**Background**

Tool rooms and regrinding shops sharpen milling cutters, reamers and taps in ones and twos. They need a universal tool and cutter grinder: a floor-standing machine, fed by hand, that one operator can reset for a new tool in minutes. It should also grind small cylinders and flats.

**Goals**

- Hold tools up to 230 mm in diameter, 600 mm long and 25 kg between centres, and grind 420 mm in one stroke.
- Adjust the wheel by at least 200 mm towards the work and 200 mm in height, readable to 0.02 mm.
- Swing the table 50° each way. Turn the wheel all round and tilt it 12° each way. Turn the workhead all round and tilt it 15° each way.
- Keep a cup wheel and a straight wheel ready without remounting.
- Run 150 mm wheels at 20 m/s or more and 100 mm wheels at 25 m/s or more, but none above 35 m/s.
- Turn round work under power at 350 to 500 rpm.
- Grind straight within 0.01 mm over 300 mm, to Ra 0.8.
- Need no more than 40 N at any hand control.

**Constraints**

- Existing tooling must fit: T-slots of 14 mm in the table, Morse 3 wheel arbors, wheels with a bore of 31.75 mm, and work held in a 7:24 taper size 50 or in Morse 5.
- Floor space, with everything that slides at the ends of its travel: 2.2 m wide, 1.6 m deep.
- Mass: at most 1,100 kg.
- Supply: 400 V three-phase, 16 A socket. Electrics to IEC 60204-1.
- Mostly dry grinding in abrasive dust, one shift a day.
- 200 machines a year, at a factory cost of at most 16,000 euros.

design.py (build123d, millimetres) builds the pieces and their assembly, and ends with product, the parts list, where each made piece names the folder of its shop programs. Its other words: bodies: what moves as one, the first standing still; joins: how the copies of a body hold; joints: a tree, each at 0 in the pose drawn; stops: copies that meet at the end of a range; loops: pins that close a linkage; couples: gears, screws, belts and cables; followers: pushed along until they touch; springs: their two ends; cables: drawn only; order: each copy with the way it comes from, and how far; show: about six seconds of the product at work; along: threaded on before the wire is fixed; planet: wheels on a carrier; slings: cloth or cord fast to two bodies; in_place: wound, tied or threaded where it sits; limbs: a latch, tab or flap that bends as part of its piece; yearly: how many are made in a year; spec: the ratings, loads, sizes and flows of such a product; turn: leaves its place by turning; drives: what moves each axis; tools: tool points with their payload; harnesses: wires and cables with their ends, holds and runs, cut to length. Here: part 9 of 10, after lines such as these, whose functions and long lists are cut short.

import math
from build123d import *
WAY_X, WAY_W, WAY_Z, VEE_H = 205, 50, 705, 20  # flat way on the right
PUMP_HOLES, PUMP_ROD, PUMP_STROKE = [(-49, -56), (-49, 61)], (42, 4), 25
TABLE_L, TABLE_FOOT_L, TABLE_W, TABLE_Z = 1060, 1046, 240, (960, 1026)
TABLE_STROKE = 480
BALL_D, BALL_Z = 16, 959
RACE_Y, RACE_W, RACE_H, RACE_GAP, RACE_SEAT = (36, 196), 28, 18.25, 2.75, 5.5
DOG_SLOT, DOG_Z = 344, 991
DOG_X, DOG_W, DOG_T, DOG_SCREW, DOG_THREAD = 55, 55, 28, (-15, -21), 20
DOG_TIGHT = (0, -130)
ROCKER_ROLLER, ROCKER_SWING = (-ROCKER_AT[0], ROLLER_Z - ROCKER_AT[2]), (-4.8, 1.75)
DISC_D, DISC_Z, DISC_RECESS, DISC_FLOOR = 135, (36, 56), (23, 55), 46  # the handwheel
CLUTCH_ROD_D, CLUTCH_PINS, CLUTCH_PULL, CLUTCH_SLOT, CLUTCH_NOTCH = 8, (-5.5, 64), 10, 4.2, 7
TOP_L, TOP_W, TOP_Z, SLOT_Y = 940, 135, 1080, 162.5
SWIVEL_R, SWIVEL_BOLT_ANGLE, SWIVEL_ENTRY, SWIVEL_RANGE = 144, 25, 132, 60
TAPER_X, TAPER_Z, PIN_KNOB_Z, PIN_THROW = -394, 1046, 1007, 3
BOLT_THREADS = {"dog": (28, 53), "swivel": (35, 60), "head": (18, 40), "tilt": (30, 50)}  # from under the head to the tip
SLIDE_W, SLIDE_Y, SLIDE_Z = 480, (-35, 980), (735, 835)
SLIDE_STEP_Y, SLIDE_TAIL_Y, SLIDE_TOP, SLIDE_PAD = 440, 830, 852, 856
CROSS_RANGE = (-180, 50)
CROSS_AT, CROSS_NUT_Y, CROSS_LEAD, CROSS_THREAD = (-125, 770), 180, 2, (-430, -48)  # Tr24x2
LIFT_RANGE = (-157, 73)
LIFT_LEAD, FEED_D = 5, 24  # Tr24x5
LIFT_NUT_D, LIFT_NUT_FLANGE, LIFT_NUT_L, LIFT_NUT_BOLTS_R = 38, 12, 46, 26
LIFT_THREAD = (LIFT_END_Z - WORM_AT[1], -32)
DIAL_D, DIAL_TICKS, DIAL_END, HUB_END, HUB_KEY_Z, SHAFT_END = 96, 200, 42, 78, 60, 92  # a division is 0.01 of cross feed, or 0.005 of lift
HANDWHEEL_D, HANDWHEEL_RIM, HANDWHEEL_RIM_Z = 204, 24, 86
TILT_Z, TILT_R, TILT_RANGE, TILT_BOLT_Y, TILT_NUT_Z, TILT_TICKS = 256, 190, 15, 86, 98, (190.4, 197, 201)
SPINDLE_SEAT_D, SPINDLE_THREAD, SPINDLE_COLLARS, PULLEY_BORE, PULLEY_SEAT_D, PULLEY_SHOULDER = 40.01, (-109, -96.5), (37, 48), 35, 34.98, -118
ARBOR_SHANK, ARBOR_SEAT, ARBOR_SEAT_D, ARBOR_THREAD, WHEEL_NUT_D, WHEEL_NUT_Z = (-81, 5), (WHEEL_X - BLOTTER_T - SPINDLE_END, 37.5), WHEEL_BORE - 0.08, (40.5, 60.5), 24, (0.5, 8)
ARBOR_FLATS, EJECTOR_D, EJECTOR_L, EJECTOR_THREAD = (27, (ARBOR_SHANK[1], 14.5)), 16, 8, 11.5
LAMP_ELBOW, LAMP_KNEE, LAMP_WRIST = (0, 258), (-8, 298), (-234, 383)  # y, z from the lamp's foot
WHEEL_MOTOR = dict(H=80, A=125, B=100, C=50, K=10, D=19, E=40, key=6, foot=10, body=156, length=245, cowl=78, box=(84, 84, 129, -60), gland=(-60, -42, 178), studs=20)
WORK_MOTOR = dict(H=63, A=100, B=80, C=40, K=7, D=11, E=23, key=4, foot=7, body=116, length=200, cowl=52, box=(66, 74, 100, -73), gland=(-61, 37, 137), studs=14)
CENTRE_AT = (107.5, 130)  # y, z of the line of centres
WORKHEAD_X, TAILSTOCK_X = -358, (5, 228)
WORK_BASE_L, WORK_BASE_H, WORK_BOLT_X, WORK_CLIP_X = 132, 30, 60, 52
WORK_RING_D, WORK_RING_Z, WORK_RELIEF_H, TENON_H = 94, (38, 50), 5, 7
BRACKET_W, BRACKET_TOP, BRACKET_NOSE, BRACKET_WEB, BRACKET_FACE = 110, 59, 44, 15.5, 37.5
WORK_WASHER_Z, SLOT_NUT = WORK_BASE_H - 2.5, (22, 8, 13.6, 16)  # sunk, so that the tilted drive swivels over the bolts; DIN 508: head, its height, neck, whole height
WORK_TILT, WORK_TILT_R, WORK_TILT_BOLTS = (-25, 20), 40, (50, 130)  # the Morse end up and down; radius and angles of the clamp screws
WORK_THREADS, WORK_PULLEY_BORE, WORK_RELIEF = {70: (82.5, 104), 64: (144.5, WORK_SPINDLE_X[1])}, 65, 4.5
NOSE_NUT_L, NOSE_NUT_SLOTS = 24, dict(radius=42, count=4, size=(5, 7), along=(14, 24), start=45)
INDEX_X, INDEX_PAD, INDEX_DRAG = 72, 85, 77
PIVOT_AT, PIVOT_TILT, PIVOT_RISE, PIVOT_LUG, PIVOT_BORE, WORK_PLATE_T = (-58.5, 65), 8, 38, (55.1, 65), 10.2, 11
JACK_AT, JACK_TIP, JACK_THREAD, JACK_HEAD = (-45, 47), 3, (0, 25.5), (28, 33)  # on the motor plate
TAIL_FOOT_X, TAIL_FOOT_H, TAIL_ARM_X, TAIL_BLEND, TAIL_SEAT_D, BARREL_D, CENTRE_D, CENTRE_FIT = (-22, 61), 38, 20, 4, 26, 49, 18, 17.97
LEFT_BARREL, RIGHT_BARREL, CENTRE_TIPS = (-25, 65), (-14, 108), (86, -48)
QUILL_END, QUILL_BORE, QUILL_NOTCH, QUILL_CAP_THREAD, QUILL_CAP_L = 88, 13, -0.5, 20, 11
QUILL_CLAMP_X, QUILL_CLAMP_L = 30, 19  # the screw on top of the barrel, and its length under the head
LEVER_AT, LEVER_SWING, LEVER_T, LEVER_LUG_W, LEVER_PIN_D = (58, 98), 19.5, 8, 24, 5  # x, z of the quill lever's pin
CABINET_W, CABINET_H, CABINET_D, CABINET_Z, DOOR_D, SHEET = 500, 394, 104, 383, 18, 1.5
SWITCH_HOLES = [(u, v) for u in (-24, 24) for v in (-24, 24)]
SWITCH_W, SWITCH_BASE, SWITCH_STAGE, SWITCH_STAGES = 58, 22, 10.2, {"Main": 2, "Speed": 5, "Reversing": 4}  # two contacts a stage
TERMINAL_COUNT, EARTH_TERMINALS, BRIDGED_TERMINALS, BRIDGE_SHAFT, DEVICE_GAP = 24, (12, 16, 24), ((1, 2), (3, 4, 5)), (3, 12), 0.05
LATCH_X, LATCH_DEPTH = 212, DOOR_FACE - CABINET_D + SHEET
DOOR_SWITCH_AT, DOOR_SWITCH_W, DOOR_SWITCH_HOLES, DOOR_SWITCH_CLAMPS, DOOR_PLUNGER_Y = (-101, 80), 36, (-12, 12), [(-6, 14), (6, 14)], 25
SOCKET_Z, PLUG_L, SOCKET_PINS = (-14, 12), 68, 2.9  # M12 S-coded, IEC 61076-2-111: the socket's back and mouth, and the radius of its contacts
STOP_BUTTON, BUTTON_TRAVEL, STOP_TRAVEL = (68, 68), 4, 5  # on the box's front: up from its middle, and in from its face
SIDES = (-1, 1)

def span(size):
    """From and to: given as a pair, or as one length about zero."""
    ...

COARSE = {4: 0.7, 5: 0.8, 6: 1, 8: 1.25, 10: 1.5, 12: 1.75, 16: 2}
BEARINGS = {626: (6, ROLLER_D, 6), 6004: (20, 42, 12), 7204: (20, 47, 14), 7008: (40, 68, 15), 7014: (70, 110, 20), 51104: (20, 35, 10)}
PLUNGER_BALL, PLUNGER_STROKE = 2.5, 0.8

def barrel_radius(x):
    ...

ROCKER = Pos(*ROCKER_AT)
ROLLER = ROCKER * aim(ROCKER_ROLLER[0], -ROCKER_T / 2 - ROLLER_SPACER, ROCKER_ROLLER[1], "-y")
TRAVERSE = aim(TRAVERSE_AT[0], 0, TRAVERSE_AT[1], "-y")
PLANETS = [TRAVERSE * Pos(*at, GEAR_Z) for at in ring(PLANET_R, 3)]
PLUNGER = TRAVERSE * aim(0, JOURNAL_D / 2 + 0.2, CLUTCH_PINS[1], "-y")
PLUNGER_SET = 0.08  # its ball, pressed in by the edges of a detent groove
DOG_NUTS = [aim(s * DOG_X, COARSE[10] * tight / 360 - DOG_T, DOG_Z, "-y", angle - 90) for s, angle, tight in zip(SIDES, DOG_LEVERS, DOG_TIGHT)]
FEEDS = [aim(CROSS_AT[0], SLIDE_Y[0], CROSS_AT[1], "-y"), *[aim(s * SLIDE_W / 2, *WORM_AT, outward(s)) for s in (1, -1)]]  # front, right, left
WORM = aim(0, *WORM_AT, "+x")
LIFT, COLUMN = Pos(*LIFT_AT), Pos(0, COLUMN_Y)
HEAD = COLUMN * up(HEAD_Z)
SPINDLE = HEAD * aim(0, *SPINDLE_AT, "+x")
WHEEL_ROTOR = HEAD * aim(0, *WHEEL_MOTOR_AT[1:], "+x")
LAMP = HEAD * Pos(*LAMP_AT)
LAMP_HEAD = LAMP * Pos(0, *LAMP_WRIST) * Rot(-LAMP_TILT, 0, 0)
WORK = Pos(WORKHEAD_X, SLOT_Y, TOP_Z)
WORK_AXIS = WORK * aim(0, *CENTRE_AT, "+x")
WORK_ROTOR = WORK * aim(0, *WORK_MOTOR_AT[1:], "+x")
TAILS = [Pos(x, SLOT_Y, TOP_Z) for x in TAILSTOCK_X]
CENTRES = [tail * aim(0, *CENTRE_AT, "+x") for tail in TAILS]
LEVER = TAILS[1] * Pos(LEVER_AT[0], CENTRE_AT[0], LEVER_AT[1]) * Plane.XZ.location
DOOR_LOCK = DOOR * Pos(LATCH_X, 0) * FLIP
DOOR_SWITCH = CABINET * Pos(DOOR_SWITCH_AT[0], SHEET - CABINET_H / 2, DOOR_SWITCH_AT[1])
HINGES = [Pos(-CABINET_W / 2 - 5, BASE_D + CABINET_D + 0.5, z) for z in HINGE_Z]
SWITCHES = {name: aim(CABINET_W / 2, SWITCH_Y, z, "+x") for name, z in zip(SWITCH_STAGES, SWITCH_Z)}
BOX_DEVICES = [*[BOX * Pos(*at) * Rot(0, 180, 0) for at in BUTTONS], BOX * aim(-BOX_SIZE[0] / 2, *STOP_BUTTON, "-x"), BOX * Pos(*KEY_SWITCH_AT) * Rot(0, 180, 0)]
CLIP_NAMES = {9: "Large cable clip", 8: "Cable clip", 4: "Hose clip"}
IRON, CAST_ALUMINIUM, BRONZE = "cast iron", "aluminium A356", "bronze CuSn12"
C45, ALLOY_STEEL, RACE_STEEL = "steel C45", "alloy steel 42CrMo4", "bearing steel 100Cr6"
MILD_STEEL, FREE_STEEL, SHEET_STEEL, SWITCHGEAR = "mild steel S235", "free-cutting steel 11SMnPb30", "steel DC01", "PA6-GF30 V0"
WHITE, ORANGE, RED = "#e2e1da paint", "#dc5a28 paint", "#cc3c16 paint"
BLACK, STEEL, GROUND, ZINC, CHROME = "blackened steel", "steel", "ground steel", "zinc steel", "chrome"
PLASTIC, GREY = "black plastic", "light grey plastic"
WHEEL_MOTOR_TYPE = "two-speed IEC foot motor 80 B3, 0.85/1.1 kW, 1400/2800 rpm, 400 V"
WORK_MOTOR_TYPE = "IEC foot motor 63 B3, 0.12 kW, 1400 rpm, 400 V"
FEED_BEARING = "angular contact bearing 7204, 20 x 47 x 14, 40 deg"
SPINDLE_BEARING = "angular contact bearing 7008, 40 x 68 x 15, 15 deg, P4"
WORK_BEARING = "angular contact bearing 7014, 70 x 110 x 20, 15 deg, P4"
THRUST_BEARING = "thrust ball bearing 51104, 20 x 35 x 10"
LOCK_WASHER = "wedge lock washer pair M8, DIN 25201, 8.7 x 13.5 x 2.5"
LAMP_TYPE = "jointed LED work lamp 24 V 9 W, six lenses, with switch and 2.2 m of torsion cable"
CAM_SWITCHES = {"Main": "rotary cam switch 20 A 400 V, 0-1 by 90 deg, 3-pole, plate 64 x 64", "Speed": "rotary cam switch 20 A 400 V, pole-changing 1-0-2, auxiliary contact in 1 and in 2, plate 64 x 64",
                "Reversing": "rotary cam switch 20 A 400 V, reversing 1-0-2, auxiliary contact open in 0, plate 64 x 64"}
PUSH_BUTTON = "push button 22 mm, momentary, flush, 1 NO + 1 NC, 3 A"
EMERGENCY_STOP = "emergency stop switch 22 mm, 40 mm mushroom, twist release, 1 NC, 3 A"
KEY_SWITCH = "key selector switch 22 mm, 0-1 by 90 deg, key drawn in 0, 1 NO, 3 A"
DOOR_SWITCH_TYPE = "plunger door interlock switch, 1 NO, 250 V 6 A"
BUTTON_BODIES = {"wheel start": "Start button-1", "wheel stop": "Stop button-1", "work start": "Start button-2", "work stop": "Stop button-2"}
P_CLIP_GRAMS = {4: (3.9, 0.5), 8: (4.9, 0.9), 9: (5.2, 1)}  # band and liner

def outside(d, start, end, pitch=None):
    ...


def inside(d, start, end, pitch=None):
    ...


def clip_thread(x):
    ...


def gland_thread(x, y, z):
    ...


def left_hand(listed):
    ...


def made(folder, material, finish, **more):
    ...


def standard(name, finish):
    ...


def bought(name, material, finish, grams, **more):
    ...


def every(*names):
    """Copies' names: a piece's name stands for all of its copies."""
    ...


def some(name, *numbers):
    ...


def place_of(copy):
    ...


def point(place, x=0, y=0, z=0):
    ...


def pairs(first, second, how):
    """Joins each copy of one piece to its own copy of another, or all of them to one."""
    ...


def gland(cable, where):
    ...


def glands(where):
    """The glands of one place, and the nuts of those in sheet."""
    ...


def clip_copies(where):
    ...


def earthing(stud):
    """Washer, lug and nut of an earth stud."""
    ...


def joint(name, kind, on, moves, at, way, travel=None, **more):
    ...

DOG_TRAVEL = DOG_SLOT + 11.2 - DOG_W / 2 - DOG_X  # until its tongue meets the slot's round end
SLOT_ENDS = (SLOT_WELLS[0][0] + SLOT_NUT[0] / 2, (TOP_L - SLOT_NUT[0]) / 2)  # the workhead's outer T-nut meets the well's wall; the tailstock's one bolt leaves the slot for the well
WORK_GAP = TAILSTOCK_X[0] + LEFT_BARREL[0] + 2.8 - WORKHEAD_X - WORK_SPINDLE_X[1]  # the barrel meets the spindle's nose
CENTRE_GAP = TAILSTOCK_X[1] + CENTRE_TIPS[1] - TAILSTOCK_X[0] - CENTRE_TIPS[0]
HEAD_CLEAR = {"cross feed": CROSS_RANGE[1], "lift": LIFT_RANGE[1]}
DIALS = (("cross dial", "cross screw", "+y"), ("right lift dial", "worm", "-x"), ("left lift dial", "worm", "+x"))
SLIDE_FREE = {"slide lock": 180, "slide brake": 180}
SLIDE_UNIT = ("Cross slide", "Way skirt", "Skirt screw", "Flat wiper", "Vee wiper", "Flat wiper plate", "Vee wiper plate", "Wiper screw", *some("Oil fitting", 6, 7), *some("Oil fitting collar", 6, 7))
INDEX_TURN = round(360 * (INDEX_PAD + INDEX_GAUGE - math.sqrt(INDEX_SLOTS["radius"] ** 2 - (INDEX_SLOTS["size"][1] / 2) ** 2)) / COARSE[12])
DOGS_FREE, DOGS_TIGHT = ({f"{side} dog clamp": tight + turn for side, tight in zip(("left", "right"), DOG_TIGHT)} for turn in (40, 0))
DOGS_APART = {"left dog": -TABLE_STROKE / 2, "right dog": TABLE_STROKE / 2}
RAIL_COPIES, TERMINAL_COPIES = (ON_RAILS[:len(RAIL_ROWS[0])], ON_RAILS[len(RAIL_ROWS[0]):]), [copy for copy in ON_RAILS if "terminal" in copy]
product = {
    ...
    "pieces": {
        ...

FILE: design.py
        "Swivel bolt": made("swivel_bolt", C45, BLACK, threads=[outside(10, *BOLT_THREADS["swivel"])]),
        "Swivel washer": standard("ISO7089 M10", CHROME),
        "Swivel nut": standard("DIN1587 M10", CHROME),
        "Taper screw": made("taper_screw", C45, BLACK, threads=[outside(10, -163, -43, 1)]),
        "Taper nut": made("taper_nut", BRONZE, "bronze", threads=[inside(10, (0, -12, 0), (0, 12, 0), 1)]),
        # cross slide and column
        "Cross slide": made("cross_slide", IRON, WHITE),
        "Way skirt": made("way_skirt", SHEET_STEEL, WHITE),
        "Skirt screw": standard("ISO7380 M5x10", BLACK),
        "Flat wiper": made("flat_wiper", "felt", "grey felt"),
        "Vee wiper": made("vee_wiper", "felt", "grey felt"),
        "Flat wiper plate": made("flat_wiper_plate", SHEET_STEEL, BLACK),
        "Vee wiper plate": made("vee_wiper_plate", SHEET_STEEL, BLACK),
        "Wiper screw": standard("ISO7380 M4x10", BLACK),
        "Nut post": made("nut_post", IRON, STEEL),
        "Nut post screw": standard("ISO4762 M8x30", BLACK),
        "Cross nut": made("cross_nut", BRONZE, "bronze", threads=[inside(FEED_D, -22, 22, CROSS_LEAD)]),
        "Cross nut set screw": standard("ISO4026 M8x8", BLACK),
        "Cross screw": made("cross_screw", C45, STEEL, threads=[outside(FEED_D, *CROSS_THREAD, CROSS_LEAD), outside(12, SHAFT_END, HUB_END + 2)]),
        "Feed housing": made("feed_housing", IRON, WHITE),
        "Feed housing screw": standard("ISO4762 M6x20", BLACK),
        "Feed bearing outer ring": bought(FEED_BEARING, RACE_STEEL, GROUND, 50),
        "Feed bearing inner ring": bought(FEED_BEARING, RACE_STEEL, GROUND, 61),
        "Cross spacer": made("cross_spacer", FREE_STEEL, STEEL),
        "Dial sleeve": made("dial_sleeve", FREE_STEEL, STEEL),
        "Dial spring washer": bought("wave spring washer 25 x 35 x 0.4, for 25 mm shaft, 60 N", "spring steel", BLACK, 1.4, flexible=True),
        "Dial": made("dial", C45, STEEL),
        "Handwheel": bought("three-spoke handwheel 200, bore 16 with keyway", "bakelite", PLASTIC, 950, threads=[inside(8, (-90, 0, HANDWHEEL_RIM_Z - 4), (-90, 0, HANDWHEEL_RIM_Z + 14))]),
        "Handwheel key": bought("parallel key DIN6885 A 5 x 5 x 25, steel C45", C45, STEEL, 5),
        "Handwheel washer": standard("ISO7089 M12", CHROME),
        "Handwheel nut": standard("DIN1587 M12", CHROME),
        "Handwheel grip": bought("revolving handle M8 x 80", "bakelite", PLASTIC, 35),
        "Grip pin": bought("revolving handle M8 x 80", "steel", CHROME, 55, threads=[outside(8, 0, -14)]),
        "Worm shaft": made("worm_shaft", C45, STEEL, threads=[outside(12, s * (SLIDE_W / 2 + SHAFT_END), s * (SLIDE_W / 2 + HUB_END + 2)) for s in SIDES]),
        "Worm": made("worm", C45, STEEL),
        "Worm pin": bought("slotted spring pin ISO 8752 5 x 28, heavy duty, 17.54 kN", "spring steel", BLACK, 2.6),
        "Worm spacer": made("worm_spacer", FREE_STEEL, STEEL),
        "Worm wheel": made("worm_wheel", BRONZE, "bronze"),
        "Worm wheel key": bought("parallel key DIN6885 A 6 x 6 x 28, steel C45", C45, STEEL, 7.5),
        "Lift screw": made("lift_screw", C45, STEEL, threads=[outside(FEED_D, *LIFT_THREAD, LIFT_LEAD), outside(20, 78, 65, 1)]),
        "Lift stop": made("lift_stop", FREE_STEEL, BLACK),
        "Lift stop lock washer": bought(LOCK_WASHER, "hardened steel", ZINC, 1.5),
        "Lift stop screw": standard("ISO4762 M8x25", BLACK),
        "Lift housing": made("lift_housing", C45, BLACK),
        "Lift bush": bought("sintered bush 20 x 26 x 25, bore E7", "sintered bronze", "bronze", 36),
        "Thrust bearing housing washer": bought(THRUST_BEARING, RACE_STEEL, GROUND, 14.4),
        "Thrust bearing balls": bought(THRUST_BEARING, RACE_STEEL, GROUND, 9.8),
        "Thrust bearing shaft washer": bought(THRUST_BEARING, RACE_STEEL, GROUND, 14.8),
        "Lift lock nut": bought("precision lock nut M20 x 1, 32 x 10, radial screws", "steel", BLACK, 35, threads=[inside(20, 0, 10, 1)]),
        "Lift cap": made("lift_cap", FREE_STEEL, BLACK),
        "Lift cap screw": standard("ISO4762 M5x20", ZINC),
        "Column sleeve": made("column_sleeve", IRON, WHITE),
        "Sleeve screw": standard("ISO4762 M8x25", BLACK),
        "Column key": made("column_key", C45, STEEL),
        "Column key screw": standard("ISO4762 M5x10", BLACK),
        "Key set screw": standard("ISO4026 M5x8", BLACK),
        "Column": made("column", IRON, GROUND),
        "Lift arm": made("lift_arm", MILD_STEEL, BLACK),
        "Lift arm screw": standard("ISO4762 M10x50", BLACK),
        "Lift nut": made("lift_nut", BRONZE, "bronze", threads=[inside(FEED_D, -LIFT_NUT_FLANGE, LIFT_NUT_L, LIFT_LEAD)]),
        "Lift nut screw": standard("ISO4762 M6x25", BLACK),
        "Bellows": bought("round bellows 172 x 212 of coated cloth, 10 folds, 65 to 320 long", "rubber coated fabric", "black rubber", 600, flexible=True),
        "Bellows band": bought("hose clip 190 x 9", "stainless steel 304", STEEL, 55),
        "Swivel plate": made("swivel_plate", IRON, STEEL),
        "Swivel plate screw": standard("ISO4762 M8x40", BLACK),
        # wheelhead
        "Cradle": made("cradle", IRON, "#2b2a30 paint"),
        "Head pointer": made("head_pointer", "aluminium 5052-H32", "aluminium"),
        "Head bolt": made("head_bolt", C45, BLACK, threads=[outside(10, *BOLT_THREADS["head"])]),
        "Head washer": standard("ISO7089 M10", BLACK),
        "Head nut": standard("ISO4032 M10", BLACK),
        "Wheelhead housing": made("wheelhead_housing", IRON, WHITE),
        "Tilt bolt": made("tilt_bolt", C45, BLACK, threads=[outside(10, *BOLT_THREADS["tilt"])]),
        "Tilt stop": bought("slotted spring pin ISO 8752 5 x 36, heavy duty, 17.54 kN", "spring steel", BLACK, 3.3),
        "Tilt washer": standard("ISO7089 M10", ZINC),
        "Tilt nut": standard("DIN1587 M10", ZINC),
        "Tilt scale": made("tilt_scale", "aluminium 5052-H32", "aluminium"),
        "Tilt pointer": made("tilt_pointer", "aluminium 5052-H32", "aluminium"),
        "Dust flap": made("dust_flap", "rubber NBR", "#1f4a4c rubber", flexible=True),
        "Flap strip": made("flap_strip", SHEET_STEEL, WHITE),
        "Flap screw": standard("ISO7380 M5x10", BLACK),
        "Cartridge": made("cartridge", IRON, WHITE),
        "Cartridge screw": standard("ISO4762 M5x30", BLACK),
        "Spindle bearing outer ring": bought(SPINDLE_BEARING, RACE_STEEL, GROUND, 86),
        "Spindle bearing inner ring": bought(SPINDLE_BEARING, RACE_STEEL, GROUND, 105),
        "Wheel spindle": made("wheel_spindle", ALLOY_STEEL, GROUND, threads=[outside(40, *SPINDLE_THREAD, 1.5)]),
        "Spindle spacer": made("spindle_spacer", C45, GROUND),
        "Spindle lock nut": bought("precision lock nut M40 x 1.5, 58 x 14, radial screws", "steel", BLACK, 140, threads=[inside(40, 0, 14, 1.5)]),
        "Nose cap": made("nose_cap", C45, BLACK),
        "Pulley cap": made("pulley_cap", C45, BLACK),
        "Bearing cap screw": standard("ISO4762 M4x16", BLACK),
        "Spindle pulley": made("spindle_pulley", C45, BLACK),
        "Spindle pulley key": bought("parallel key DIN6885 A 6 x 6 x 20, steel C45", C45, STEEL, 5),
        "Pulley set screw": standard("ISO4026 M6x10", BLACK),
        "Cup wheel arbor": made("cup_wheel_arbor", ALLOY_STEEL, BLACK, threads=[left_hand(outside(WHEEL_NUT_D, *ARBOR_THREAD, 1.5))]),
        "Wheel arbor": made("wheel_arbor", ALLOY_STEEL, BLACK, threads=[outside(WHEEL_NUT_D, *ARBOR_THREAD, 1.5)]),
        "Draw screw lock washer": bought(LOCK_WASHER, "hardened steel", ZINC, 1.5),
        "Draw screw": standard("ISO4762 M8x140", BLACK),
        "Ejector screw": bought("hollow lock screw M16 x 8, through socket 8, with locking patch", "steel", BLACK, 8, threads=[outside(EJECTOR_D, 0, -EJECTOR_L)]),
        "Cup wheel": bought("flaring cup grinding wheel 125 x 38 x 31.75, white alumina, 35 m/s", "ceramic", "#cfc6c0 paint", 340),
        "Straight wheel": bought("straight grinding wheel 150 x 13 x 31.75, white alumina, 50 m/s", "ceramic", "#e6e6e0 paint", 470),
        "Blotter": bought("grinding wheel blotter 65 x 33 x 0.5", "card", "#d8b820 paint", 0.8),
        "Wheel flange": made("wheel_flange", MILD_STEEL, BLACK),
        "Cup wheel nut": made("cup_wheel_nut", C45, BLACK, threads=[left_hand(inside(WHEEL_NUT_D, *WHEEL_NUT_Z, 1.5))]),
        "Wheel nut": made("wheel_nut", C45, BLACK, threads=[inside(WHEEL_NUT_D, *WHEEL_NUT_Z, 1.5)]),
        "Hood arm": made("hood_arm", MILD_STEEL, BLACK),
        "Hood arm washer": standard("ISO7089 M8", BLACK),
        "Hood arm screw": standard("ISO4017 M8x25", BLACK),
        "Hood rod": made("hood_rod", MILD_STEEL, BLACK),
        "Hood clamp": made("hood_clamp", MILD_STEEL, ORANGE),
        "Hood clamp screw": standard("ISO4762 M5x20", BLACK),
        "Left hood band": made("left_hood_band", MILD_STEEL, ORANGE),
        "Left hood cheek": made("left_hood_cheek", MILD_STEEL, ORANGE),
        "Right hood band": made("right_hood_band", MILD_STEEL, ORANGE),
        "Right hood cheek": made("right_hood_cheek", MILD_STEEL, ORANGE),
        "Wheel motor plate": made("wheel_motor_plate", IRON, "#4a4a4c paint"),
        "Motor plate washer": standard("ISO7089 M8", BLACK),
        "Motor plate bolt": standard("ISO4017 M8x25", BLACK),
        "Belt tension bolt": standard("ISO4017 M8x50", BLACK),
        "Belt lock nut": standard("ISO4035 M8", BLACK),
        "Wheel motor": bought(WHEEL_MOTOR_TYPE, "aluminium", ORANGE, 10250, threads=[gland_thread(*WHEEL_MOTOR["gland"])]),
        "Wheel motor terminals": bought(WHEEL_MOTOR_TYPE, "bakelite", "brass", 40),
        "Wheel motor lid": bought(WHEEL_MOTOR_TYPE, "aluminium", ORANGE, 110),
        "Wheel motor cowl": bought(WHEEL_MOTOR_TYPE, "mild steel", ORANGE, 300),
        "Wheel motor shaft": bought(WHEEL_MOTOR_TYPE, C45, BLACK, 800),
        "Wheel motor bolt": standard("ISO4017 M8x25", ZINC),
        "Wheel motor pulley": made("wheel_motor_pulley", IRON, BLACK),
        "Wheel belt": bought("V-belt XPZ 730", "rubber", "black rubber", 50, flexible=True),
        "Belt cover spacer": bought("spacer sleeve 6.6 x 12 x 21", "steel", BLACK, 13),
        "Wheel belt back": made("wheel_belt_back", SHEET_STEEL, ORANGE),
        "Wheel belt cover": made("wheel_belt_cover", CAST_ALUMINIUM, ORANGE),
        "Belt cover screw": standard("ISO4762 M6x90", BLACK),
        "Lamp post": bought(LAMP_TYPE, "PA6", "#2e2e32 plastic", 380),
        "Cable bracket": made("cable_bracket", SHEET_STEEL, "black paint"),
        "Lamp screw": standard("ISO4762 M5x16", BLACK),
        "Lamp elbow": bought(LAMP_TYPE, "PA6", "#2e2e32 plastic", 30),
        "Lamp tube": bought(LAMP_TYPE, "aluminium", "aluminium", 32),
        "Lamp wrist": bought(LAMP_TYPE, "PA6", "#2e2e32 plastic", 14),
        "Lamp head": bought(LAMP_TYPE, "PA6", "#2e2e32 plastic", 130),
        "Lamp barrel": bought(LAMP_TYPE, "aluminium", "aluminium", 280),
        "Lamp joint cap": bought(LAMP_TYPE, "steel", CHROME, 14),
        "Lamp lens holder": bought(LAMP_TYPE, "PC", "#2e2e32 plastic", 20),
        "Lamp lens": bought(LAMP_TYPE, "acrylic", "clear", 2.5),
        "Lamp glass": bought(LAMP_TYPE, "glass", "clear", 50),
        # workhead and tailstocks
        "Tenon": made("tenon", C45, BLACK),
        "Tenon screw": standard("ISO4762 M5x16", BLACK),
        "Edge clip": made("edge_clip", MILD_STEEL, BLACK),
        "Clip screw": made("clip_screw", FREE_STEEL, STEEL, threads=[outside(8, -2.5, -20)]),
        "Workhead base": made("workhead_base", IRON, WHITE, threads=[clip_thread(s * WORK_CLIP_X) for s in SIDES]),
        "Workhead bolt": standard("ISO4017 M12x50", BLACK),
        "Workhead washer": standard("ISO7089 M12", BLACK),
        "Workhead nut": bought("T-slot nut DIN 508 M12 x 14", "steel", BLACK, 35, threads=[inside(12, *span(SLOT_NUT[3]))]),
        "Workhead bracket": made("workhead_bracket", IRON, WHITE),
        "Workhead ring": made("workhead_ring", C45, STEEL),
        "Workhead swivel washer": bought("conical spring washer for socket heads M12, JIS B 1251 2H, 12.5 x 19 x 1.8", "spring steel", BLACK, 2.3),
        "Workhead swivel screw": standard("ISO4762 M12x35", BLACK),
        "Workhead body": made("workhead_body", IRON, WHITE, threads=[inside(12, (INDEX_PAD, 0, INDEX_X), (BEARINGS[7014][1] / 2, 0, INDEX_X))]),
        "Workhead tilt washer": standard("ISO7089 M10", BLACK),
        "Workhead tilt screw": standard("ISO4017 M10x40", BLACK),
        "Motor carrier": made("motor_carrier", IRON, WHITE),
        "Motor carrier screw": standard("ISO4762 M8x25", BLACK),
        "Motor carrier pin": bought("slotted spring pin ISO 8752 6 x 20, heavy duty, 26.04 kN", "spring steel", BLACK, 2.7),
        "Work bearing outer ring": bought(WORK_BEARING, RACE_STEEL, GROUND, 274),
        "Work bearing inner ring": bought(WORK_BEARING, RACE_STEEL, GROUND, 336),
        "Work spindle": made("work_spindle", ALLOY_STEEL, BLACK, threads=[outside(d, *along, 2) for d, along in WORK_THREADS.items()]),
        "Work spindle spacer": made("work_spindle_spacer", C45, GROUND),
        "Index ring": made("index_ring", C45, STEEL),
        "Index ring key": bought("parallel key DIN6885 A 6 x 6 x 16, steel C45", C45, STEEL, 4),
        "Index pin": made("index_pin", C45, CHROME, threads=[outside(12, -25, 3)]),
        "Work lock nut": bought("precision lock nut M70 x 2, 92 x 18, radial screws", "steel", BLACK, 370, threads=[inside(70, 0, 18, 2)]),
        "Work pulley": made("work_pulley", IRON, BLACK),
        "Work pulley key": bought("parallel key DIN6885 A 6 x 6 x 25, steel C45", C45, STEEL, 7),
        "Nose nut": made("nose_nut", C45, BLACK, threads=[inside(64, 0, NOSE_NUT_L, 2)]),
        "Work belt back": made("work_belt_back", CAST_ALUMINIUM, RED),
        "Work belt back screw": standard("ISO4762 M5x35", BLACK),
        "Work belt cover": made("work_belt_cover", CAST_ALUMINIUM, RED),
        "Work cover screw": standard("ISO4017 M5x16", BLACK),
        "Work motor plate": made("work_motor_plate", IRON, WHITE, threads=[inside(8, (*JACK_AT, PIVOT_RISE), (*JACK_AT, PIVOT_RISE - WORK_PLATE_T))]),
        "Pivot washer": standard("ISO7089 M10", CHROME),
        "Pivot screw": standard("ISO4017 M10x30", CHROME),
        "Jack screw": made("jack_screw", C45, BLACK, threads=[outside(8, *JACK_THREAD)]),
        "Work motor": bought(WORK_MOTOR_TYPE, "aluminium", RED, 3340, threads=[gland_thread(*WORK_MOTOR["gland"])]),
        "Work motor terminals": bought(WORK_MOTOR_TYPE, "bakelite", "brass", 30),
        "Work motor lid": bought(WORK_MOTOR_TYPE, "aluminium", RED, 80),
        "Work motor cowl": bought(WORK_MOTOR_TYPE, "mild steel", RED, 150),
        "Work motor shaft": bought(WORK_MOTOR_TYPE, C45, BLACK, 250),
        "Work motor bolt": standard("ISO4017 M6x16", BLACK),
        "Work motor pulley": made("work_motor_pulley", C45, BLACK),
        "Work belt": bought("V-belt ZX, 10 x 6, inside length 680", "rubber", "black rubber", 42, flexible=True),
        "Left tailstock": made("left_tailstock", IRON, WHITE, threads=[clip_thread(0)]),
        "Right tailstock": made("right_tailstock", IRON, WHITE, threads=[clip_thread(0), inside(QUILL_CAP_THREAD, *[(RIGHT_BARREL[1] - x, *CENTRE_AT) for x in (0, QUILL_CAP_L + 4)], 2),
                                                                                   inside(6, *[(QUILL_CLAMP_X, CENTRE_AT[0], CENTRE_AT[1] + r) for r in (barrel_radius(QUILL_CLAMP_X), CENTRE_D / 2)])]),
        "Tailstock bolt": bought("T-slot bolt DIN 787 M12 x 14 x 63", "steel", BLACK, 80, threads=[outside(12, 20, 63)]),
        "Tailstock nut": standard("DIN1587 M12", CHROME),
        "Fixed centre": made("fixed_centre", "tool steel O1", GROUND),
        "Centre cap": made("centre_cap", FREE_STEEL, BLACK),
        "Centre set screw": standard("ISO4026 M8x16", BLACK),
        "Quill": made("quill", "tool steel O1", GROUND),
        "Quill spring": made("quill_spring", "spring steel", STEEL),
        "Quill cap": made("quill_cap", FREE_STEEL, CHROME, threads=[outside(QUILL_CAP_THREAD, -QUILL_CAP_L, -3, 2)]),
        "Quill clamp screw": made("quill_clamp_screw", "brass C360", "brass", threads=[outside(6, 0, QUILL_CLAMP_L - 2)]),
        "Quill lever": made("quill_lever", C45, CHROME),
        "Lever pin": bought("slotted spring pin ISO 8752 5 x 24, heavy duty, 17.54 kN", "spring steel", BLACK, 2.2),
        # electrics
        "Cabinet": made("cabinet", SHEET_STEEL, ORANGE),
        "Cabinet rim": made("cabinet_rim", SHEET_STEEL, ORANGE),
        "Plate spacer": bought("spacer sleeve 6.6 x 14 x 6", "steel", ZINC, 6),
        "Mounting plate": made("mounting_plate", "galvanised steel DX51D", ZINC),
        "Plate nut": standard("CLINCH M4", ZINC),
        "Cabinet screw": standard("ISO4762 M6x20", ZINC),
        "Terminal rail": bought("top-hat rail 35 x 7.5 x 240", "steel", ZINC, 82),
        "Rail": bought("top-hat rail 35 x 7.5 x 340", "steel", ZINC, 117),
        "Rail screw": standard("ISO7380 M4x8", ZINC),
        "Main breaker": bought("circuit breaker 3-pole D6 400 V", SWITCHGEAR, GREY, 300),
        "Control breaker": bought("circuit breaker 2-pole D1 400 V", SWITCHGEAR, GREY, 200),
        "Contactor": bought("contactor 3-pole 9 A, 1 NO, coil 24 V AC", SWITCHGEAR, GREY, 230),
        "Overload relay": bought("overload relay 3-pole 0.3 to 3 A, on a rail foot", SWITCHGEAR, PLASTIC, 160),
        "Control transformer": bought("control transformer 400 V to 24 V, 100 VA, fused, rail mounted", "steel", PLASTIC, 1900),
        "Rail terminal": bought("DIN rail terminal block 2.5 mm2, 800 V 24 A, snap-on", SWITCHGEAR, GREY, 7),
        "Earth terminal": bought("DIN rail earth terminal block 2.5 mm2, green-yellow, its foot bonds to the rail", SWITCHGEAR, "#8fb522 plastic", 12),
        "Feed bridge": bought("insulated plug-in bridge for rail terminals, 2 ways, 24 A", "copper, tinned", "red plastic", 1),
        "Return bridge": bought("insulated plug-in bridge for rail terminals, 3 ways, 24 A", "copper, tinned", "red plastic", 1.5),
        "Rail end stop": bought("screw clamp end stop for a 35 mm rail", SWITCHGEAR, GREY, 10),
        "Wiring duct": bought("self-adhesive slotted wiring duct 30 x 40 x 350", "PVC", "grey plastic", 52),
        "Duct lid": bought("snap-on lid for wiring duct, 30 x 350", "PVC", "grey plastic", 28),
        "Riser duct": bought("self-adhesive slotted wiring duct 30 x 40 x 275", "PVC", "grey plastic", 34),
        "Riser lid": bought("snap-on lid for wiring duct, 30 x 275", "PVC", "grey plastic", 22),

        **{f"{name} switch {part}": entry for name, kind in CAM_SWITCHES.items() for part, entry in (
            ("plate", bought(kind, "ABS", "#e8961e plastic", 30)),
            ("body", bought(kind, "PA6", PLASTIC, 70 + 37 * SWITCH_STAGES[name], threads=[inside(4, (*at, -SHEET), (*at, -12)) for at in SWITCH_HOLES])),
            ("terminals", bought(kind, ZINC, ZINC, 6 * SWITCH_STAGES[name])),
            ("knob", bought(kind, "PA6", "#b8140e plastic", 16)))},
        "Switch screw": standard("ISO7380 M4x12", ZINC),
        "Legend plate": made("legend_plate", "aluminium 5052-H32", "aluminium"),
        "Earth bar": bought("brass earth terminal bar 9 x 9 x 84, 5 ways", "brass", "brass", 50),
        "Earth bar washer": bought("toothed lock washer DIN 6797 A 4.3", "spring steel", ZINC, 0.1),
        "Earth bar screw": standard("ISO7380 M4x16", ZINC),
        "Earth washer": bought("toothed lock washer DIN 6797 A 6.4", "spring steel", ZINC, 0.25),
        "Earth lug": bought("uninsulated crimp ring terminal M6, 2.5 mm2", "copper, tinned", "tin", 2),
        "Earth screw": standard("ISO4017 M6x16", ZINC),
        "Mains plug": bought("industrial mains plug 3P + E, 16 A 400 V", "PA6", "red plastic", 150),
        "Door switch": bought(DOOR_SWITCH_TYPE, SWITCHGEAR, GREY, 45, threads=[inside(4, (x, 0, 0), (x, 9, 0)) for x in DOOR_SWITCH_HOLES]),
        "Door switch plunger": bought(DOOR_SWITCH_TYPE, "acetal (POM)", PLASTIC, 2),
        "Door switch screw": standard("ISO7380 M4x8", ZINC),
        "Cabinet door": made("cabinet_door", SHEET_STEEL, ORANGE),
        "Door seal": bought("self-adhesive EPDM foam seal strip 11 x 6", "foam", "black rubber", 15),
        "Earth stud": bought("copper-plated earthing stud M6 x 12 for stud welding", MILD_STEEL, "copper", 3, threads=[outside(6, 1, 12)]),
        "Earth nut": standard("ISO4032 M6", ZINC),
        "Hinge pin half": bought("weld-on lift-off hinge 10 x 50 with tabs", MILD_STEEL, ORANGE, 20),
        "Hinge socket half": bought("weld-on lift-off hinge 10 x 50 with tabs", MILD_STEEL, ORANGE, 14),
        "Door lock": bought("keyed cam lock 19 x 16", "zinc", CHROME, 30, threads=[outside(19, 0, -16, 1)]),
        "Door lock nut": bought("panel nut M19 x 1", "steel", ZINC, 6, threads=[inside(19, 0, 4, 1)]),
        "Door lock plug": bought("keyed cam lock 19 x 16", "zinc", CHROME, 12, threads=[inside(4, -LATCH_DEPTH - 3, 8 - LATCH_DEPTH)]),
        "Door lock tongue": bought("keyed cam lock 19 x 16", "steel", ZINC, 12),
        "Door lock screw": standard("ISO7380 M4x8", ZINC),
        "Button box back": made("button_box_back", SHEET_STEEL, RED),
        "Button box back screw": standard("ISO4762 M6x12", ZINC),
        "Button box": made("button_box", SHEET_STEEL, RED),
        "Box nut": standard("CLINCH M4", ZINC),
        "Button box screw": standard("ISO7380 M4x6", BLACK),
        "Start button": bought(PUSH_BUTTON, "PC", "green plastic", 2.5),
        "Stop button": bought(PUSH_BUTTON, "PC", "red plastic", 2.5),
        "Button barrel": bought(PUSH_BUTTON, "PA6", PLASTIC, 12, threads=[outside(22, -1, -14, 1.5)]),
        "Button nut": bought(PUSH_BUTTON, "PA6", GREY, 3, threads=[inside(22, -SHEET, -SHEET - 5, 1.5)]),
        "Contact block": bought(PUSH_BUTTON, "PA6", GREY, 29),
        "Emergency stop": bought(EMERGENCY_STOP, "PA6", "red plastic", 14),
        "Emergency stop barrel": bought(EMERGENCY_STOP, "PA6", PLASTIC, 14, threads=[outside(22, -1, -13, 1.5)]),
        "Emergency stop nut": bought(EMERGENCY_STOP, "PA6", GREY, 4, threads=[inside(22, -SHEET, -SHEET - 6, 1.5)]),
        "Emergency stop contacts": bought(EMERGENCY_STOP, "PA6", GREY, 17),
        "Key switch": bought(KEY_SWITCH, "zinc", CHROME, 20),
        "Key switch barrel": bought(KEY_SWITCH, "PA6", PLASTIC, 12, threads=[outside(22, -1, -9, 1.5)]),
        "Key switch nut": bought(KEY_SWITCH, "PA6", GREY, 4, threads=[inside(22, -SHEET, -SHEET - 6, 1.5)]),
        "Key switch contacts": bought(KEY_SWITCH, "PA6", GREY, 17),
        "Tie mount": bought("self-adhesive cable tie mount 25 x 25", "PA6", "white plastic", 2),
        "Work socket": bought("M12 power panel socket, S-coded, 3 + PE, female, 630 V 12 A, solder cups, M16 x 1.5", "brass", CHROME, 24,
                              threads=[outside(16, 0, SOCKET_Z[0], 1.5), inside(12, SOCKET_Z[1], SOCKET_Z[1] - 9, 1)]),
        "Work socket nut": bought("brass lock nut M16 x 1.5", "brass", CHROME, 9, threads=[inside(16, 0, 5, 1.5)]),
        "Work plug": bought("M12 power cable plug, S-coded, 3 + PE, male, 630 V 12 A, screw terminals, cable 6 to 8", "PA6", PLASTIC, 38, threads=[outside(12, 0, -8, 1)]),
        "Gland": standard("GLAND M16", PLASTIC),
        "Gland nut": bought("gland lock nut M16 x 1.5", "PA6", PLASTIC, 2, threads=[inside(16, 0, 5, 1.5)]),
        **{name + part: entry for d, name in CLIP_NAMES.items() for kind in [f"P-clip {d} mm, band 12 wide, rubber-lined steel, M5"] for part, entry in (
            ("", bought(kind, ZINC, ZINC, P_CLIP_GRAMS[d][0])), (" liner", bought(kind, "rubber", "black rubber", P_CLIP_GRAMS[d][1], flexible=True)))},
        "Cable clip screw": standard("ISO7380 M5x10", ZINC),
        "Cord clip screw": standard("ISO7380 M4x8", ZINC),
    },
    "bodies": {
        "frame": every("Base"),
        "slide lock": every("Wing screw"),
        "slide brake": every("Brake screw"),
        "pump handle": every("Pump handle"),
        "cages": every("Ball cage", "Ball-1", "Ball-2", "Ball-3", "Ball-4", "Ball-6", "Ball-7", "Ball-8", "Ball-9", "Ball-10", "Ball-11", "Ball-12", "Ball-13", "Ball-14",
            "Ball-16", "Ball-17", "Ball-18", "Ball-19", "Ball-20"),
        "middle balls": every("Ball-5", "Ball-15"),
        "table": every("Table", "Table race", "Table race screw", "End cover", "End cover screw", "Rope anchor", "Anchor screw", "Rope tensioner", "Tensioner nut",
            "Rope clip", "Keep bar", "Keep bar screw", "Pivot pin", "Keeper screw-1", "Race wiper", "Race wiper plate", "Race wiper screw", "Oiler", "Table buffer"),
        "rocker": every("Rocker", "Roller spacer", "Roller bearing inner ring", "Roller screw"),
        "roller": every("Roller bearing outer ring"),
        "traverse": every("Traverse bearing inner ring", "Traverse shaft", "Bearing circlip", "Rope drum", "Drum key", "Drum set screw", "Rope ferrule", "Ferrule screw",
            "Sun circlip"),
        "traverse wheel": every("Sun gear", "Traverse wheel", "Traverse handle"),
        "feed clutch": every("Traverse knob", "Clutch rod", "Clutch pin", "Ball plunger body"),
        "detent ball": every("Ball plunger ball"),
        "planet carrier": every("Planet carrier", "Planet pin"),
        **{f"planet {k}": every(f"Planet gear-{k}", f"Planet bush-{k}") for k in (1, 2, 3)},
        "left dog": every("Dog-1", "Dog bolt-1", "Dog screw-1", "Drag screw-1", "Drag screw tip-1"),  # each dog's stop screw is also turned by hand, against its drag screw
        "right dog": every("Dog-2", "Dog bolt-2", "Dog screw-2", "Drag screw-2", "Drag screw tip-2"),
        "left dog nut": every("Dog nut-1"),
        "right dog nut": every("Dog nut-2"),
        "taper pin": every("Taper pin"),
        "pin knob": every("Pin knob"),
        "swivel table": every("Keeper screw-2", "Swivel table", "Swivel bolt", "Swivel washer", "Swivel nut"),
        "taper screw": every("Taper screw"),
        "taper nut": every("Taper nut"),
        "cross slide": every(*SLIDE_UNIT, "Feed housing", "Feed housing screw", "Feed bearing outer ring", "Lift housing", "Lift bush",
            "Thrust bearing housing washer", "Lift cap", "Lift cap screw", "Column sleeve", "Sleeve screw", "Column key", "Column key screw", "Key set screw",
            *glands("slide"), *clip_copies("sleeve")),
        "cross screw": every("Cross screw", "Feed bearing inner ring-1", "Feed bearing inner ring-4", "Cross spacer", "Dial sleeve-1", "Dial spring washer-1",
            "Handwheel-1", "Handwheel key-1", "Handwheel washer-1", "Handwheel nut-1", "Handwheel grip-1", "Grip pin-1"),  # the grips of all three handwheels revolve on their pins
        "worm": every("Feed bearing inner ring-2", "Feed bearing inner ring-3", "Handwheel-2", "Handwheel-3", "Handwheel key-2", "Handwheel key-3",
            "Handwheel washer-2", "Handwheel washer-3", "Handwheel nut-2", "Handwheel nut-3", "Handwheel grip-2", "Handwheel grip-3", "Grip pin-2", "Grip pin-3",
            "Worm shaft", "Worm", "Worm pin", "Worm spacer", *some("Dial sleeve", 2, 3), *some("Dial spring washer", 2, 3)),
        **{name: some("Dial", k) for k, (name, _, _) in enumerate(DIALS, 1)},
        "lift screw": every("Worm wheel", "Worm wheel key", "Lift screw", "Lift stop", "Lift stop lock washer", "Lift stop screw", "Thrust bearing shaft washer",
            "Lift lock nut"),
        "thrust cage": every("Thrust bearing balls"),
        "column": every("Column", "Lift arm", "Lift arm screw", "Lift nut", "Lift nut screw", "Oil fitting-8", "Oil fitting collar-8", "Bellows", "Bellows band", "Swivel plate", "Swivel plate screw"),
        "cradle": every("Cradle", "Head pointer", "Head bolt", "Head washer", "Head nut", "Tilt scale", "Tilt stop"),
        "wheelhead": every("Wheelhead housing", "Tilt pointer", "Tilt bolt", "Tilt washer", "Tilt nut", "Dust flap", "Flap strip", "Flap screw", "Cartridge", "Cartridge screw",
            "Spindle bearing outer ring", "Nose cap", "Pulley cap", "Bearing cap screw", "Hood arm", "Hood arm washer", "Hood arm screw", "Hood rod", "Hood clamp", "Hood clamp screw",
            "Left hood band", "Left hood cheek", "Right hood band", "Right hood cheek", "Wheel motor plate", "Motor plate washer", "Motor plate bolt",
            "Belt tension bolt", "Belt lock nut-1", "Wheel motor", "Wheel motor cowl", "Wheel motor bolt", "Wheel belt", "Belt cover spacer", "Wheel belt back", "Wheel belt cover",
            "Wheel motor terminals", "Wheel motor lid", gland("wheel motor", "motor"), "Cable bracket", *glands("head"),
            "Belt cover screw", "Lamp post", "Lamp screw", *some("Lamp joint cap", 1, 2)),  # unclamped, the hoods swing and slide on their rods and the motor shifts in its slots
        "wheel spindle": every("Spindle bearing inner ring", "Wheel spindle", "Spindle spacer", "Spindle lock nut", "Spindle pulley", "Spindle pulley key",
            "Pulley set screw-1", "Cup wheel arbor", "Wheel arbor", "Draw screw lock washer", "Draw screw", "Ejector screw", "Cup wheel", "Straight wheel", "Blotter", "Wheel flange", "Cup wheel nut", "Wheel nut"),
        "wheel rotor": every("Pulley set screw-2", "Wheel motor shaft", "Wheel motor pulley"),
        "work rotor": every("Pulley set screw-3", "Work motor shaft", "Work motor pulley"),
        "lamp arm": every("Lamp elbow", "Lamp tube", "Lamp wrist"),
        "lamp head": every("Lamp head", "Lamp barrel", "Lamp lens holder", "Lamp lens", "Lamp glass", *some("Lamp joint cap", 3, 4)),
        "workhead base": every("Tenon-1", "Tenon-2", "Tenon screw-1", "Tenon screw-2", "Edge clip-1", "Edge clip-2", "Clip screw-1", "Clip screw-2", "Workhead base",
            "Workhead bolt", "Workhead washer", "Workhead nut", "Workhead swivel washer", "Workhead swivel screw"),
        "left tailstock": every("Tenon-3", "Tenon-4", "Tenon screw-3", "Tenon screw-4", "Edge clip-3", "Clip screw-3", "Left tailstock", "Tailstock bolt-1",
            "Tailstock nut-1", "Fixed centre", "Centre cap", "Centre set screw"),
        "right tailstock": every("Tenon-5", "Tenon-6", "Tenon screw-5", "Tenon screw-6", "Edge clip-4", "Clip screw-4", "Right tailstock", "Tailstock bolt-2",
            "Tailstock nut-2", "Quill spring", "Quill cap", "Lever pin"),
        "workhead bracket": every("Workhead bracket", "Workhead ring"),
        # Unlocked, the jack screw swings the motor's plate on its pivots
        "workhead": every("Workhead body", "Workhead tilt washer", "Workhead tilt screw", "Motor carrier", "Motor carrier screw", "Motor carrier pin", "Work bearing outer ring", "Work belt back",
            "Work belt back screw", "Work belt cover", "Work cover screw", "Work motor plate", "Pivot washer", "Pivot screw", "Jack screw", "Work motor",
            "Work motor terminals", "Work motor lid", gland("work motor", "motor"), *clip_copies("workhead"),
            "Work motor cowl", "Work motor bolt", "Work belt", "Belt lock nut-2", "Drag screw-3", "Drag screw tip-3"),
        "work spindle": every("Work bearing inner ring", "Work spindle", "Work spindle spacer", "Index ring", "Index ring key", "Work lock nut", "Work pulley", "Work pulley key", "Nose nut"),
        "index pin": every("Index pin"),
        "quill": every("Quill"),
        "quill clamp": every("Quill clamp screw"),
        "quill lever": every("Quill lever"),
        **{f"{name.lower()} switch": every(f"{name} switch knob") for name in SWITCHES},
        **{body: [copy] for body, copy in BUTTON_BODIES.items()},
        "emergency stop": every("Emergency stop"),
        "key switch": every("Key switch"),
        "door switch": every("Door switch plunger"),
        "door": every("Cabinet door", "Door seal", "Earth stud-2", *earthing(2), "Hinge socket half", "Door lock", "Door lock nut"),
        "door latch": every("Door lock plug", "Door lock tongue", "Door lock screw"),
    },
    "joins": [
        *pairs("Name plate", "Base", "glue"), *pairs("Legend plate", "Cabinet", "glue"), *pairs("Tilt scale", "Cradle", "glue"), *pairs("Head pointer", "Cradle", "glue"),
        *pairs("Tilt pointer", "Wheelhead housing", "glue"), *pairs("Pump plate", "Oil pump", "glue"), *pairs("Levelling screw", "Foot pad", "rests"),
        *pairs("Lock anvil", "Base", "press"), *pairs("Cage stop pin", "Base", "press"), *pairs("Table stop pin", "Base", "press"),
        *pairs("Oiler", "Table", "press"), *pairs("Table buffer", "Table", "glue"), *pairs("Gear felt", "Ring gear", "glue"),
        *[[blotter, f"{wheel} wheel-1", "glue"] for blotter, wheel in zip(every("Blotter"), ("Cup", "Cup", "Straight", "Straight"))],
        *pairs("Work bearing inner ring", "Work spindle", "press"), *pairs("Spindle bearing inner ring", "Wheel spindle", "press"),
        *pairs("Traverse bearing inner ring", "Traverse shaft", "press"), *pairs("Traverse seal", "Traverse housing", "press"), *pairs("Ring gear", "Traverse housing", "press"),
        *pairs("Sun gear", "Traverse wheel", "press"), *pairs("Planet pin", "Planet carrier", "press"), *pairs("Planet bush", "Planet gear", "press"),
        *pairs("Clutch pin", "Clutch rod", "press"), *pairs("Clutch pin-2", "Traverse knob", "press"), *pairs("Motor carrier pin", "Workhead body", "press"),
        *pairs("Bearing circlip", "Traverse shaft", "snap"), *pairs("Sun circlip", "Traverse shaft", "snap"),
        *pairs("Rocker pin", "Rocker foot", "press"), *pairs("Plate nut", "Mounting plate", "press"), *pairs("Box nut", "Button box back", "press"),
        *pairs("Pivot pin", "Table", "press"), *pairs("Cross nut", "Nut post", "press"),
        *pairs("Lift bush", "Lift housing", "press"), *pairs("Worm pin", "Worm shaft", "press"),
        *pairs("Tilt stop", "Cradle", "press"), *pairs("Workhead ring", "Workhead bracket", "press"), *pairs("Centre cap", "Fixed centre", "press"), *pairs("Lever pin", "Right tailstock", "press"),
        *pairs("Hood clamp", "Hood rod", "clamp"), *pairs("Bellows band", "Bellows", "clamp"), *pairs("Bellows", "Swivel plate", "press"),  # the cuff is stretched on, under its band
        *pairs("Left hood band", "Left hood cheek", "weld"), *pairs("Right hood band", "Right hood cheek", "weld"),  # MIG fillets
        *pairs("Hood clamp-1", "Left hood band", "weld"), *pairs("Hood clamp-2", "Right hood band", "weld"),
        *pairs("Hood rod", "Hood arm", "weld"),  # a fillet of 3 all round; the chamfer at its end is filled and dressed flush
        *pairs("Cabinet rim", "Cabinet", "weld"), *pairs("Hinge pin half", "Cabinet", "weld"), *pairs("Hinge socket half", "Cabinet door", "weld"),
        *[[stud, sheet, "weld"] for stud, sheet in zip(every("Earth stud"), every("Cabinet", "Cabinet door", "Button box"))],
        *pairs("Door seal", "Cabinet door", "glue"), *pairs("Wiring duct", "Mounting plate", "glue"), *pairs("Riser duct", "Mounting plate", "glue"), *pairs("Tie mount", "Button box", "glue"),
        *pairs("Duct lid", "Wiring duct", "snap"), *pairs("Riser lid", "Riser duct", "snap"),
        *[[copy, rail, "clamp" if "end stop" in copy else "snap"] for rail, row in zip(every("Terminal rail", "Rail"), RAIL_COPIES) for copy in row],
        *[[bridge, TERMINAL_COPIES[k - 1], "press"] for bridge, numbers in zip(every("Feed bridge", "Return bridge"), BRIDGED_TERMINALS) for k in numbers],
    ],
    "joints": [
        joint("table", "slide", "frame", "table", [0, RACE_Y[0], BALL_Z], "+x", span(TABLE_STROKE), after={**DOGS_APART, "right dog clamp": DOG_TIGHT[1]}),
        joint("traverse shaft", "hinge", "frame", "traverse", point(TRAVERSE), "+y"),
        joint("traverse wheel", "hinge", "frame", "traverse wheel", point(TRAVERSE, z=DISC_Z[0]), "+y"),
        joint("feed clutch", "slide", "traverse", "feed clutch", point(TRAVERSE), "-y", (0, CLUTCH_PULL), holds_by=["Ball plunger ball-1", "Traverse shaft-1"]),
        joint("clutch detent", "slide", "feed clutch", "detent ball", point(PLUNGER), "-x", (-PLUNGER_SET, PLUNGER_STROKE - PLUNGER_SET)),
        joint("planet carrier", "hinge", "frame", "planet carrier", point(TRAVERSE), "+y"),
        *[joint(f"planet {k}", "hinge", "planet carrier", f"planet {k}", point(planet), "+y") for k, planet in enumerate(PLANETS, 1)],
        joint("ball cages", "slide", "frame", "cages", [0, RACE_Y[0], BALL_Z], "+x", span(TABLE_STROKE / 2)),
        joint("ball roll", "hinge", "cages", "middle balls", point(place_of("Ball-5")), "+y"),
        joint("rocker", "hinge", "frame", "rocker", point(ROCKER), "+y", ROCKER_SWING),
        joint("roller", "hinge", "rocker", "roller", point(ROLLER), "-y"),
        joint("left dog", "slide", "table", "left dog", [-DOG_X, 0, DOG_Z], "+x", (-DOG_TRAVEL, 0), after=DOGS_FREE, holds_by=["Dog bolt-1", "Table-1"]),
        joint("right dog", "slide", "table", "right dog", [DOG_X, 0, DOG_Z], "+x", (0, DOG_TRAVEL), after=DOGS_FREE, holds_by=["Dog bolt-2", "Table-1"]),
        joint("left dog clamp", "screw", "left dog", "left dog nut", point(DOG_NUTS[0]), "-y", (0, 120), pitch=COARSE[10]),
        joint("right dog clamp", "screw", "right dog", "right dog nut", point(DOG_NUTS[1]), "-y", (DOG_TIGHT[1], 0), pitch=COARSE[10]),
        joint("table swivel", "hinge", "table", "swivel table", [0, SLOT_Y, TABLE_Z[1]], "+z", span(2 * SWIVEL_RANGE), holds_by=["Swivel bolt-1", "Table-1"],
              after={**HEAD_CLEAR, "workhead shift": 172, "right tailstock": -60}),
        joint("taper nut", "slide", "swivel table", "taper nut", [TAPER_X, SLOT_Y, TAPER_Z], "+y", span(94)),  # with the taper pin raised into it, the nut stands and the swivel table turns by 6.8 degrees each way
        joint("taper screw", "hinge", "swivel table", "taper screw", [TAPER_X, SLOT_Y, TAPER_Z], "-y"),
        joint("pin knob", "hinge", "table", "pin knob", [TAPER_X, 0, PIN_KNOB_Z], "+y", holds_by=["Keeper screw-1", "Pin knob-1"]),
        joint("taper pin", "slide", "table", "taper pin", [TAPER_X, SLOT_Y, PIN_KNOB_Z], "+z", (0, 2 * PIN_THROW)),
        joint("workhead shift", "slide", "swivel table", "workhead base", point(WORK), "+x", (SLOT_ENDS[0] + WORK_BOLT_X - WORKHEAD_X, WORK_GAP), holds_by=["Workhead bolt-1", "Swivel table-1"]),
        joint("workhead swivel", "hinge", "workhead base", "workhead bracket", point(WORK, z=WORK_RING_Z[0]), "+z", span(360), holds_by=["Workhead swivel washer-1", "Workhead bracket-1"]),  # the full circle, as half a turn each way
        joint("workhead tilt", "hinge", "workhead bracket", "workhead", point(WORK, 0, BRACKET_FACE, CENTRE_AT[1]), "+y", WORK_TILT, holds_by=["Workhead tilt washer-1", "Workhead bracket-1"]),
        joint("work spindle", "hinge", "workhead", "work spindle", point(WORK_AXIS), "+x"),
        joint("index pin", "screw", "workhead", "index pin", point(place_of("Index pin-1")), "-z", (0, INDEX_TURN), pitch=COARSE[12]),
        joint("work motor", "hinge", "workhead", "work rotor", point(WORK_ROTOR), "+x"),
        joint("left tailstock", "slide", "swivel table", "left tailstock", point(TAILS[0]), "+x", (-WORK_GAP, CENTRE_GAP), holds_by=["Tailstock bolt-1", "Swivel table-1"]),
        joint("right tailstock", "slide", "swivel table", "right tailstock", point(TAILS[1]), "+x", (-CENTRE_GAP, SLOT_ENDS[1] - TAILSTOCK_X[1]), holds_by=["Tailstock bolt-2", "Swivel table-1"]),
        joint("quill lever", "hinge", "right tailstock", "quill lever", point(LEVER), "+y", (0, LEVER_SWING)),
        joint("quill", "slide", "right tailstock", "quill", point(CENTRES[1]), "+x", (0, 9)),
        joint("quill clamp", "screw", "right tailstock", "quill clamp", point(place_of("Quill clamp screw-1")), "-z", (0, 90), pitch=COARSE[6]),
        joint("cross feed", "slide", "frame", "cross slide", [-WAY_X, SLIDE_STEP_Y, WAY_Z], "+y", CROSS_RANGE, after={**SLIDE_FREE, "lift": LIFT_RANGE[1]}),
        joint("slide lock", "screw", "frame", "slide lock", point(place_of("Wing screw-1")), "+x", (0, 360), pitch=COARSE[8]),
        joint("slide brake", "screw", "frame", "slide brake", point(place_of("Brake screw-1")), "+x", (0, 360), pitch=COARSE[12]),
        joint("oil pump", "slide", "frame", "pump handle", point(place_of("Pump handle-1")), "-y", (0, PUMP_STROKE)),
        joint("cross handwheel", "hinge", "cross slide", "cross screw", point(FEEDS[0]), "+y"),
        joint("lift", "slide", "cross slide", "column", point(COLUMN, z=SLIDE_PAD), "+z", LIFT_RANGE),
        joint("lift screw", "hinge", "cross slide", "lift screw", point(LIFT, z=SLIDE_PAD), "-z"),
        joint("thrust cage", "hinge", "cross slide", "thrust cage", point(LIFT, z=SLIDE_PAD), "-z"),
        joint("lift handwheel", "hinge", "cross slide", "worm", point(WORM), "-x"),
        *[joint(name, "hinge", shaft, name, point(FEEDS[k - 1]), way, holds_by=[f"Dial spring washer-{k}", f"Dial-{k}"]) for k, (name, shaft, way) in enumerate(DIALS, 1)],
        joint("head swivel", "hinge", "column", "cradle", point(HEAD), "+z", span(360), holds_by=["Head bolt-1", "Swivel plate-1"], after={"cross feed": CROSS_RANGE[1]}),  # the full circle, as half a turn each way
        joint("head tilt", "hinge", "cradle", "wheelhead", point(HEAD, z=TILT_Z), "+y", span(2 * TILT_RANGE), holds_by=["Tilt bolt-1", "Cradle-1"]),
        joint("wheel spindle", "hinge", "wheelhead", "wheel spindle", point(SPINDLE), "+x"),
        joint("wheel motor", "hinge", "wheelhead", "wheel rotor", point(WHEEL_ROTOR), "+x"),
        joint("lamp elbow", "hinge", "wheelhead", "lamp arm", point(LAMP, 0, *LAMP_ELBOW), "+x", (-60, 15), holds_by=["Lamp post-1", "Lamp elbow-1"]),
        joint("lamp wrist", "hinge", "lamp arm", "lamp head", point(LAMP_HEAD), "+x", (-40, 40), holds_by=["Lamp wrist-1", "Lamp head-1"]),
        joint("door", "hinge", "frame", "door", point(HINGES[0]), "+z", (0, 180), lifts_off=True),
        joint("door latch", "hinge", "door", "door latch", point(DOOR_LOCK), "+y", (0, 90), holds_by=["Door lock-1", "Door lock plug-1"]),
        *[joint(f"{name.lower()} switch", "hinge", "frame", f"{name.lower()} switch", point(SWITCHES[name]), "-x", travel, holds_by=every(f"{name} switch body", f"{name} switch knob"))
          for name, travel in zip(SWITCHES, ((0, 90), (-60, 60), (-60, 60)))],
        *[joint(body, "slide", "frame", body, point(place_of(copy)), "+x", (0, BUTTON_TRAVEL)) for body, copy in BUTTON_BODIES.items()],
        joint("emergency stop", "slide", "frame", "emergency stop", point(BOX_DEVICES[4]), "+y", (0, STOP_TRAVEL), holds_by=every("Emergency stop barrel", "Emergency stop")),
        joint("key switch", "hinge", "frame", "key switch", point(BOX_DEVICES[5]), "+x", (0, 90), holds_by=every("Key switch barrel", "Key switch")),
        joint("door switch", "slide", "frame", "door switch", point(DOOR_SWITCH, y=DOOR_PLUNGER_Y), "+y", (0, BUTTON_TRAVEL)),
    ],
    "stops": [
        {"joint": "table", "at": -TABLE_STROKE / 2, "between": ["Dog screw-2", "Centre stop-1"]},
        {"joint": "table", "at": TABLE_STROKE / 2, "between": ["Dog screw-1", "Centre stop-1"]},
        {"joint": "right dog clamp", "at": DOG_TIGHT[1], "between": ["Dog nut-2", "Dog-2"]},
        *[{"joint": "cross feed", "at": end, "between": ["Column sleeve-1", "Base-1"]} for end in CROSS_RANGE],
        {"joint": "lift", "at": LIFT_RANGE[0], "between": ["Lift nut-1", "Lift stop-1"]},
        {"joint": "lift", "at": LIFT_RANGE[1], "between": ["Lift arm-1", "Column sleeve-1"]},
        *[{"joint": "head tilt", "at": -s * TILT_RANGE, "between": ["Tilt bolt-2", pin]} for s, pin in zip(SIDES, every("Tilt stop"))],
        {"joint": "index pin", "at": INDEX_TURN, "between": ["Index pin-1", "Index ring-1"]},
        *[{"joint": "workhead tilt", "at": end, "between": ["Workhead tilt screw-1", "Workhead bracket-1"]} for end in WORK_TILT],
        {"joint": "quill lever", "at": 0, "between": ["Quill lever-1", "Right tailstock-1"]},
        {"joint": "quill clamp", "at": 90, "between": ["Quill clamp screw-1", "Quill-1"]},
    ],
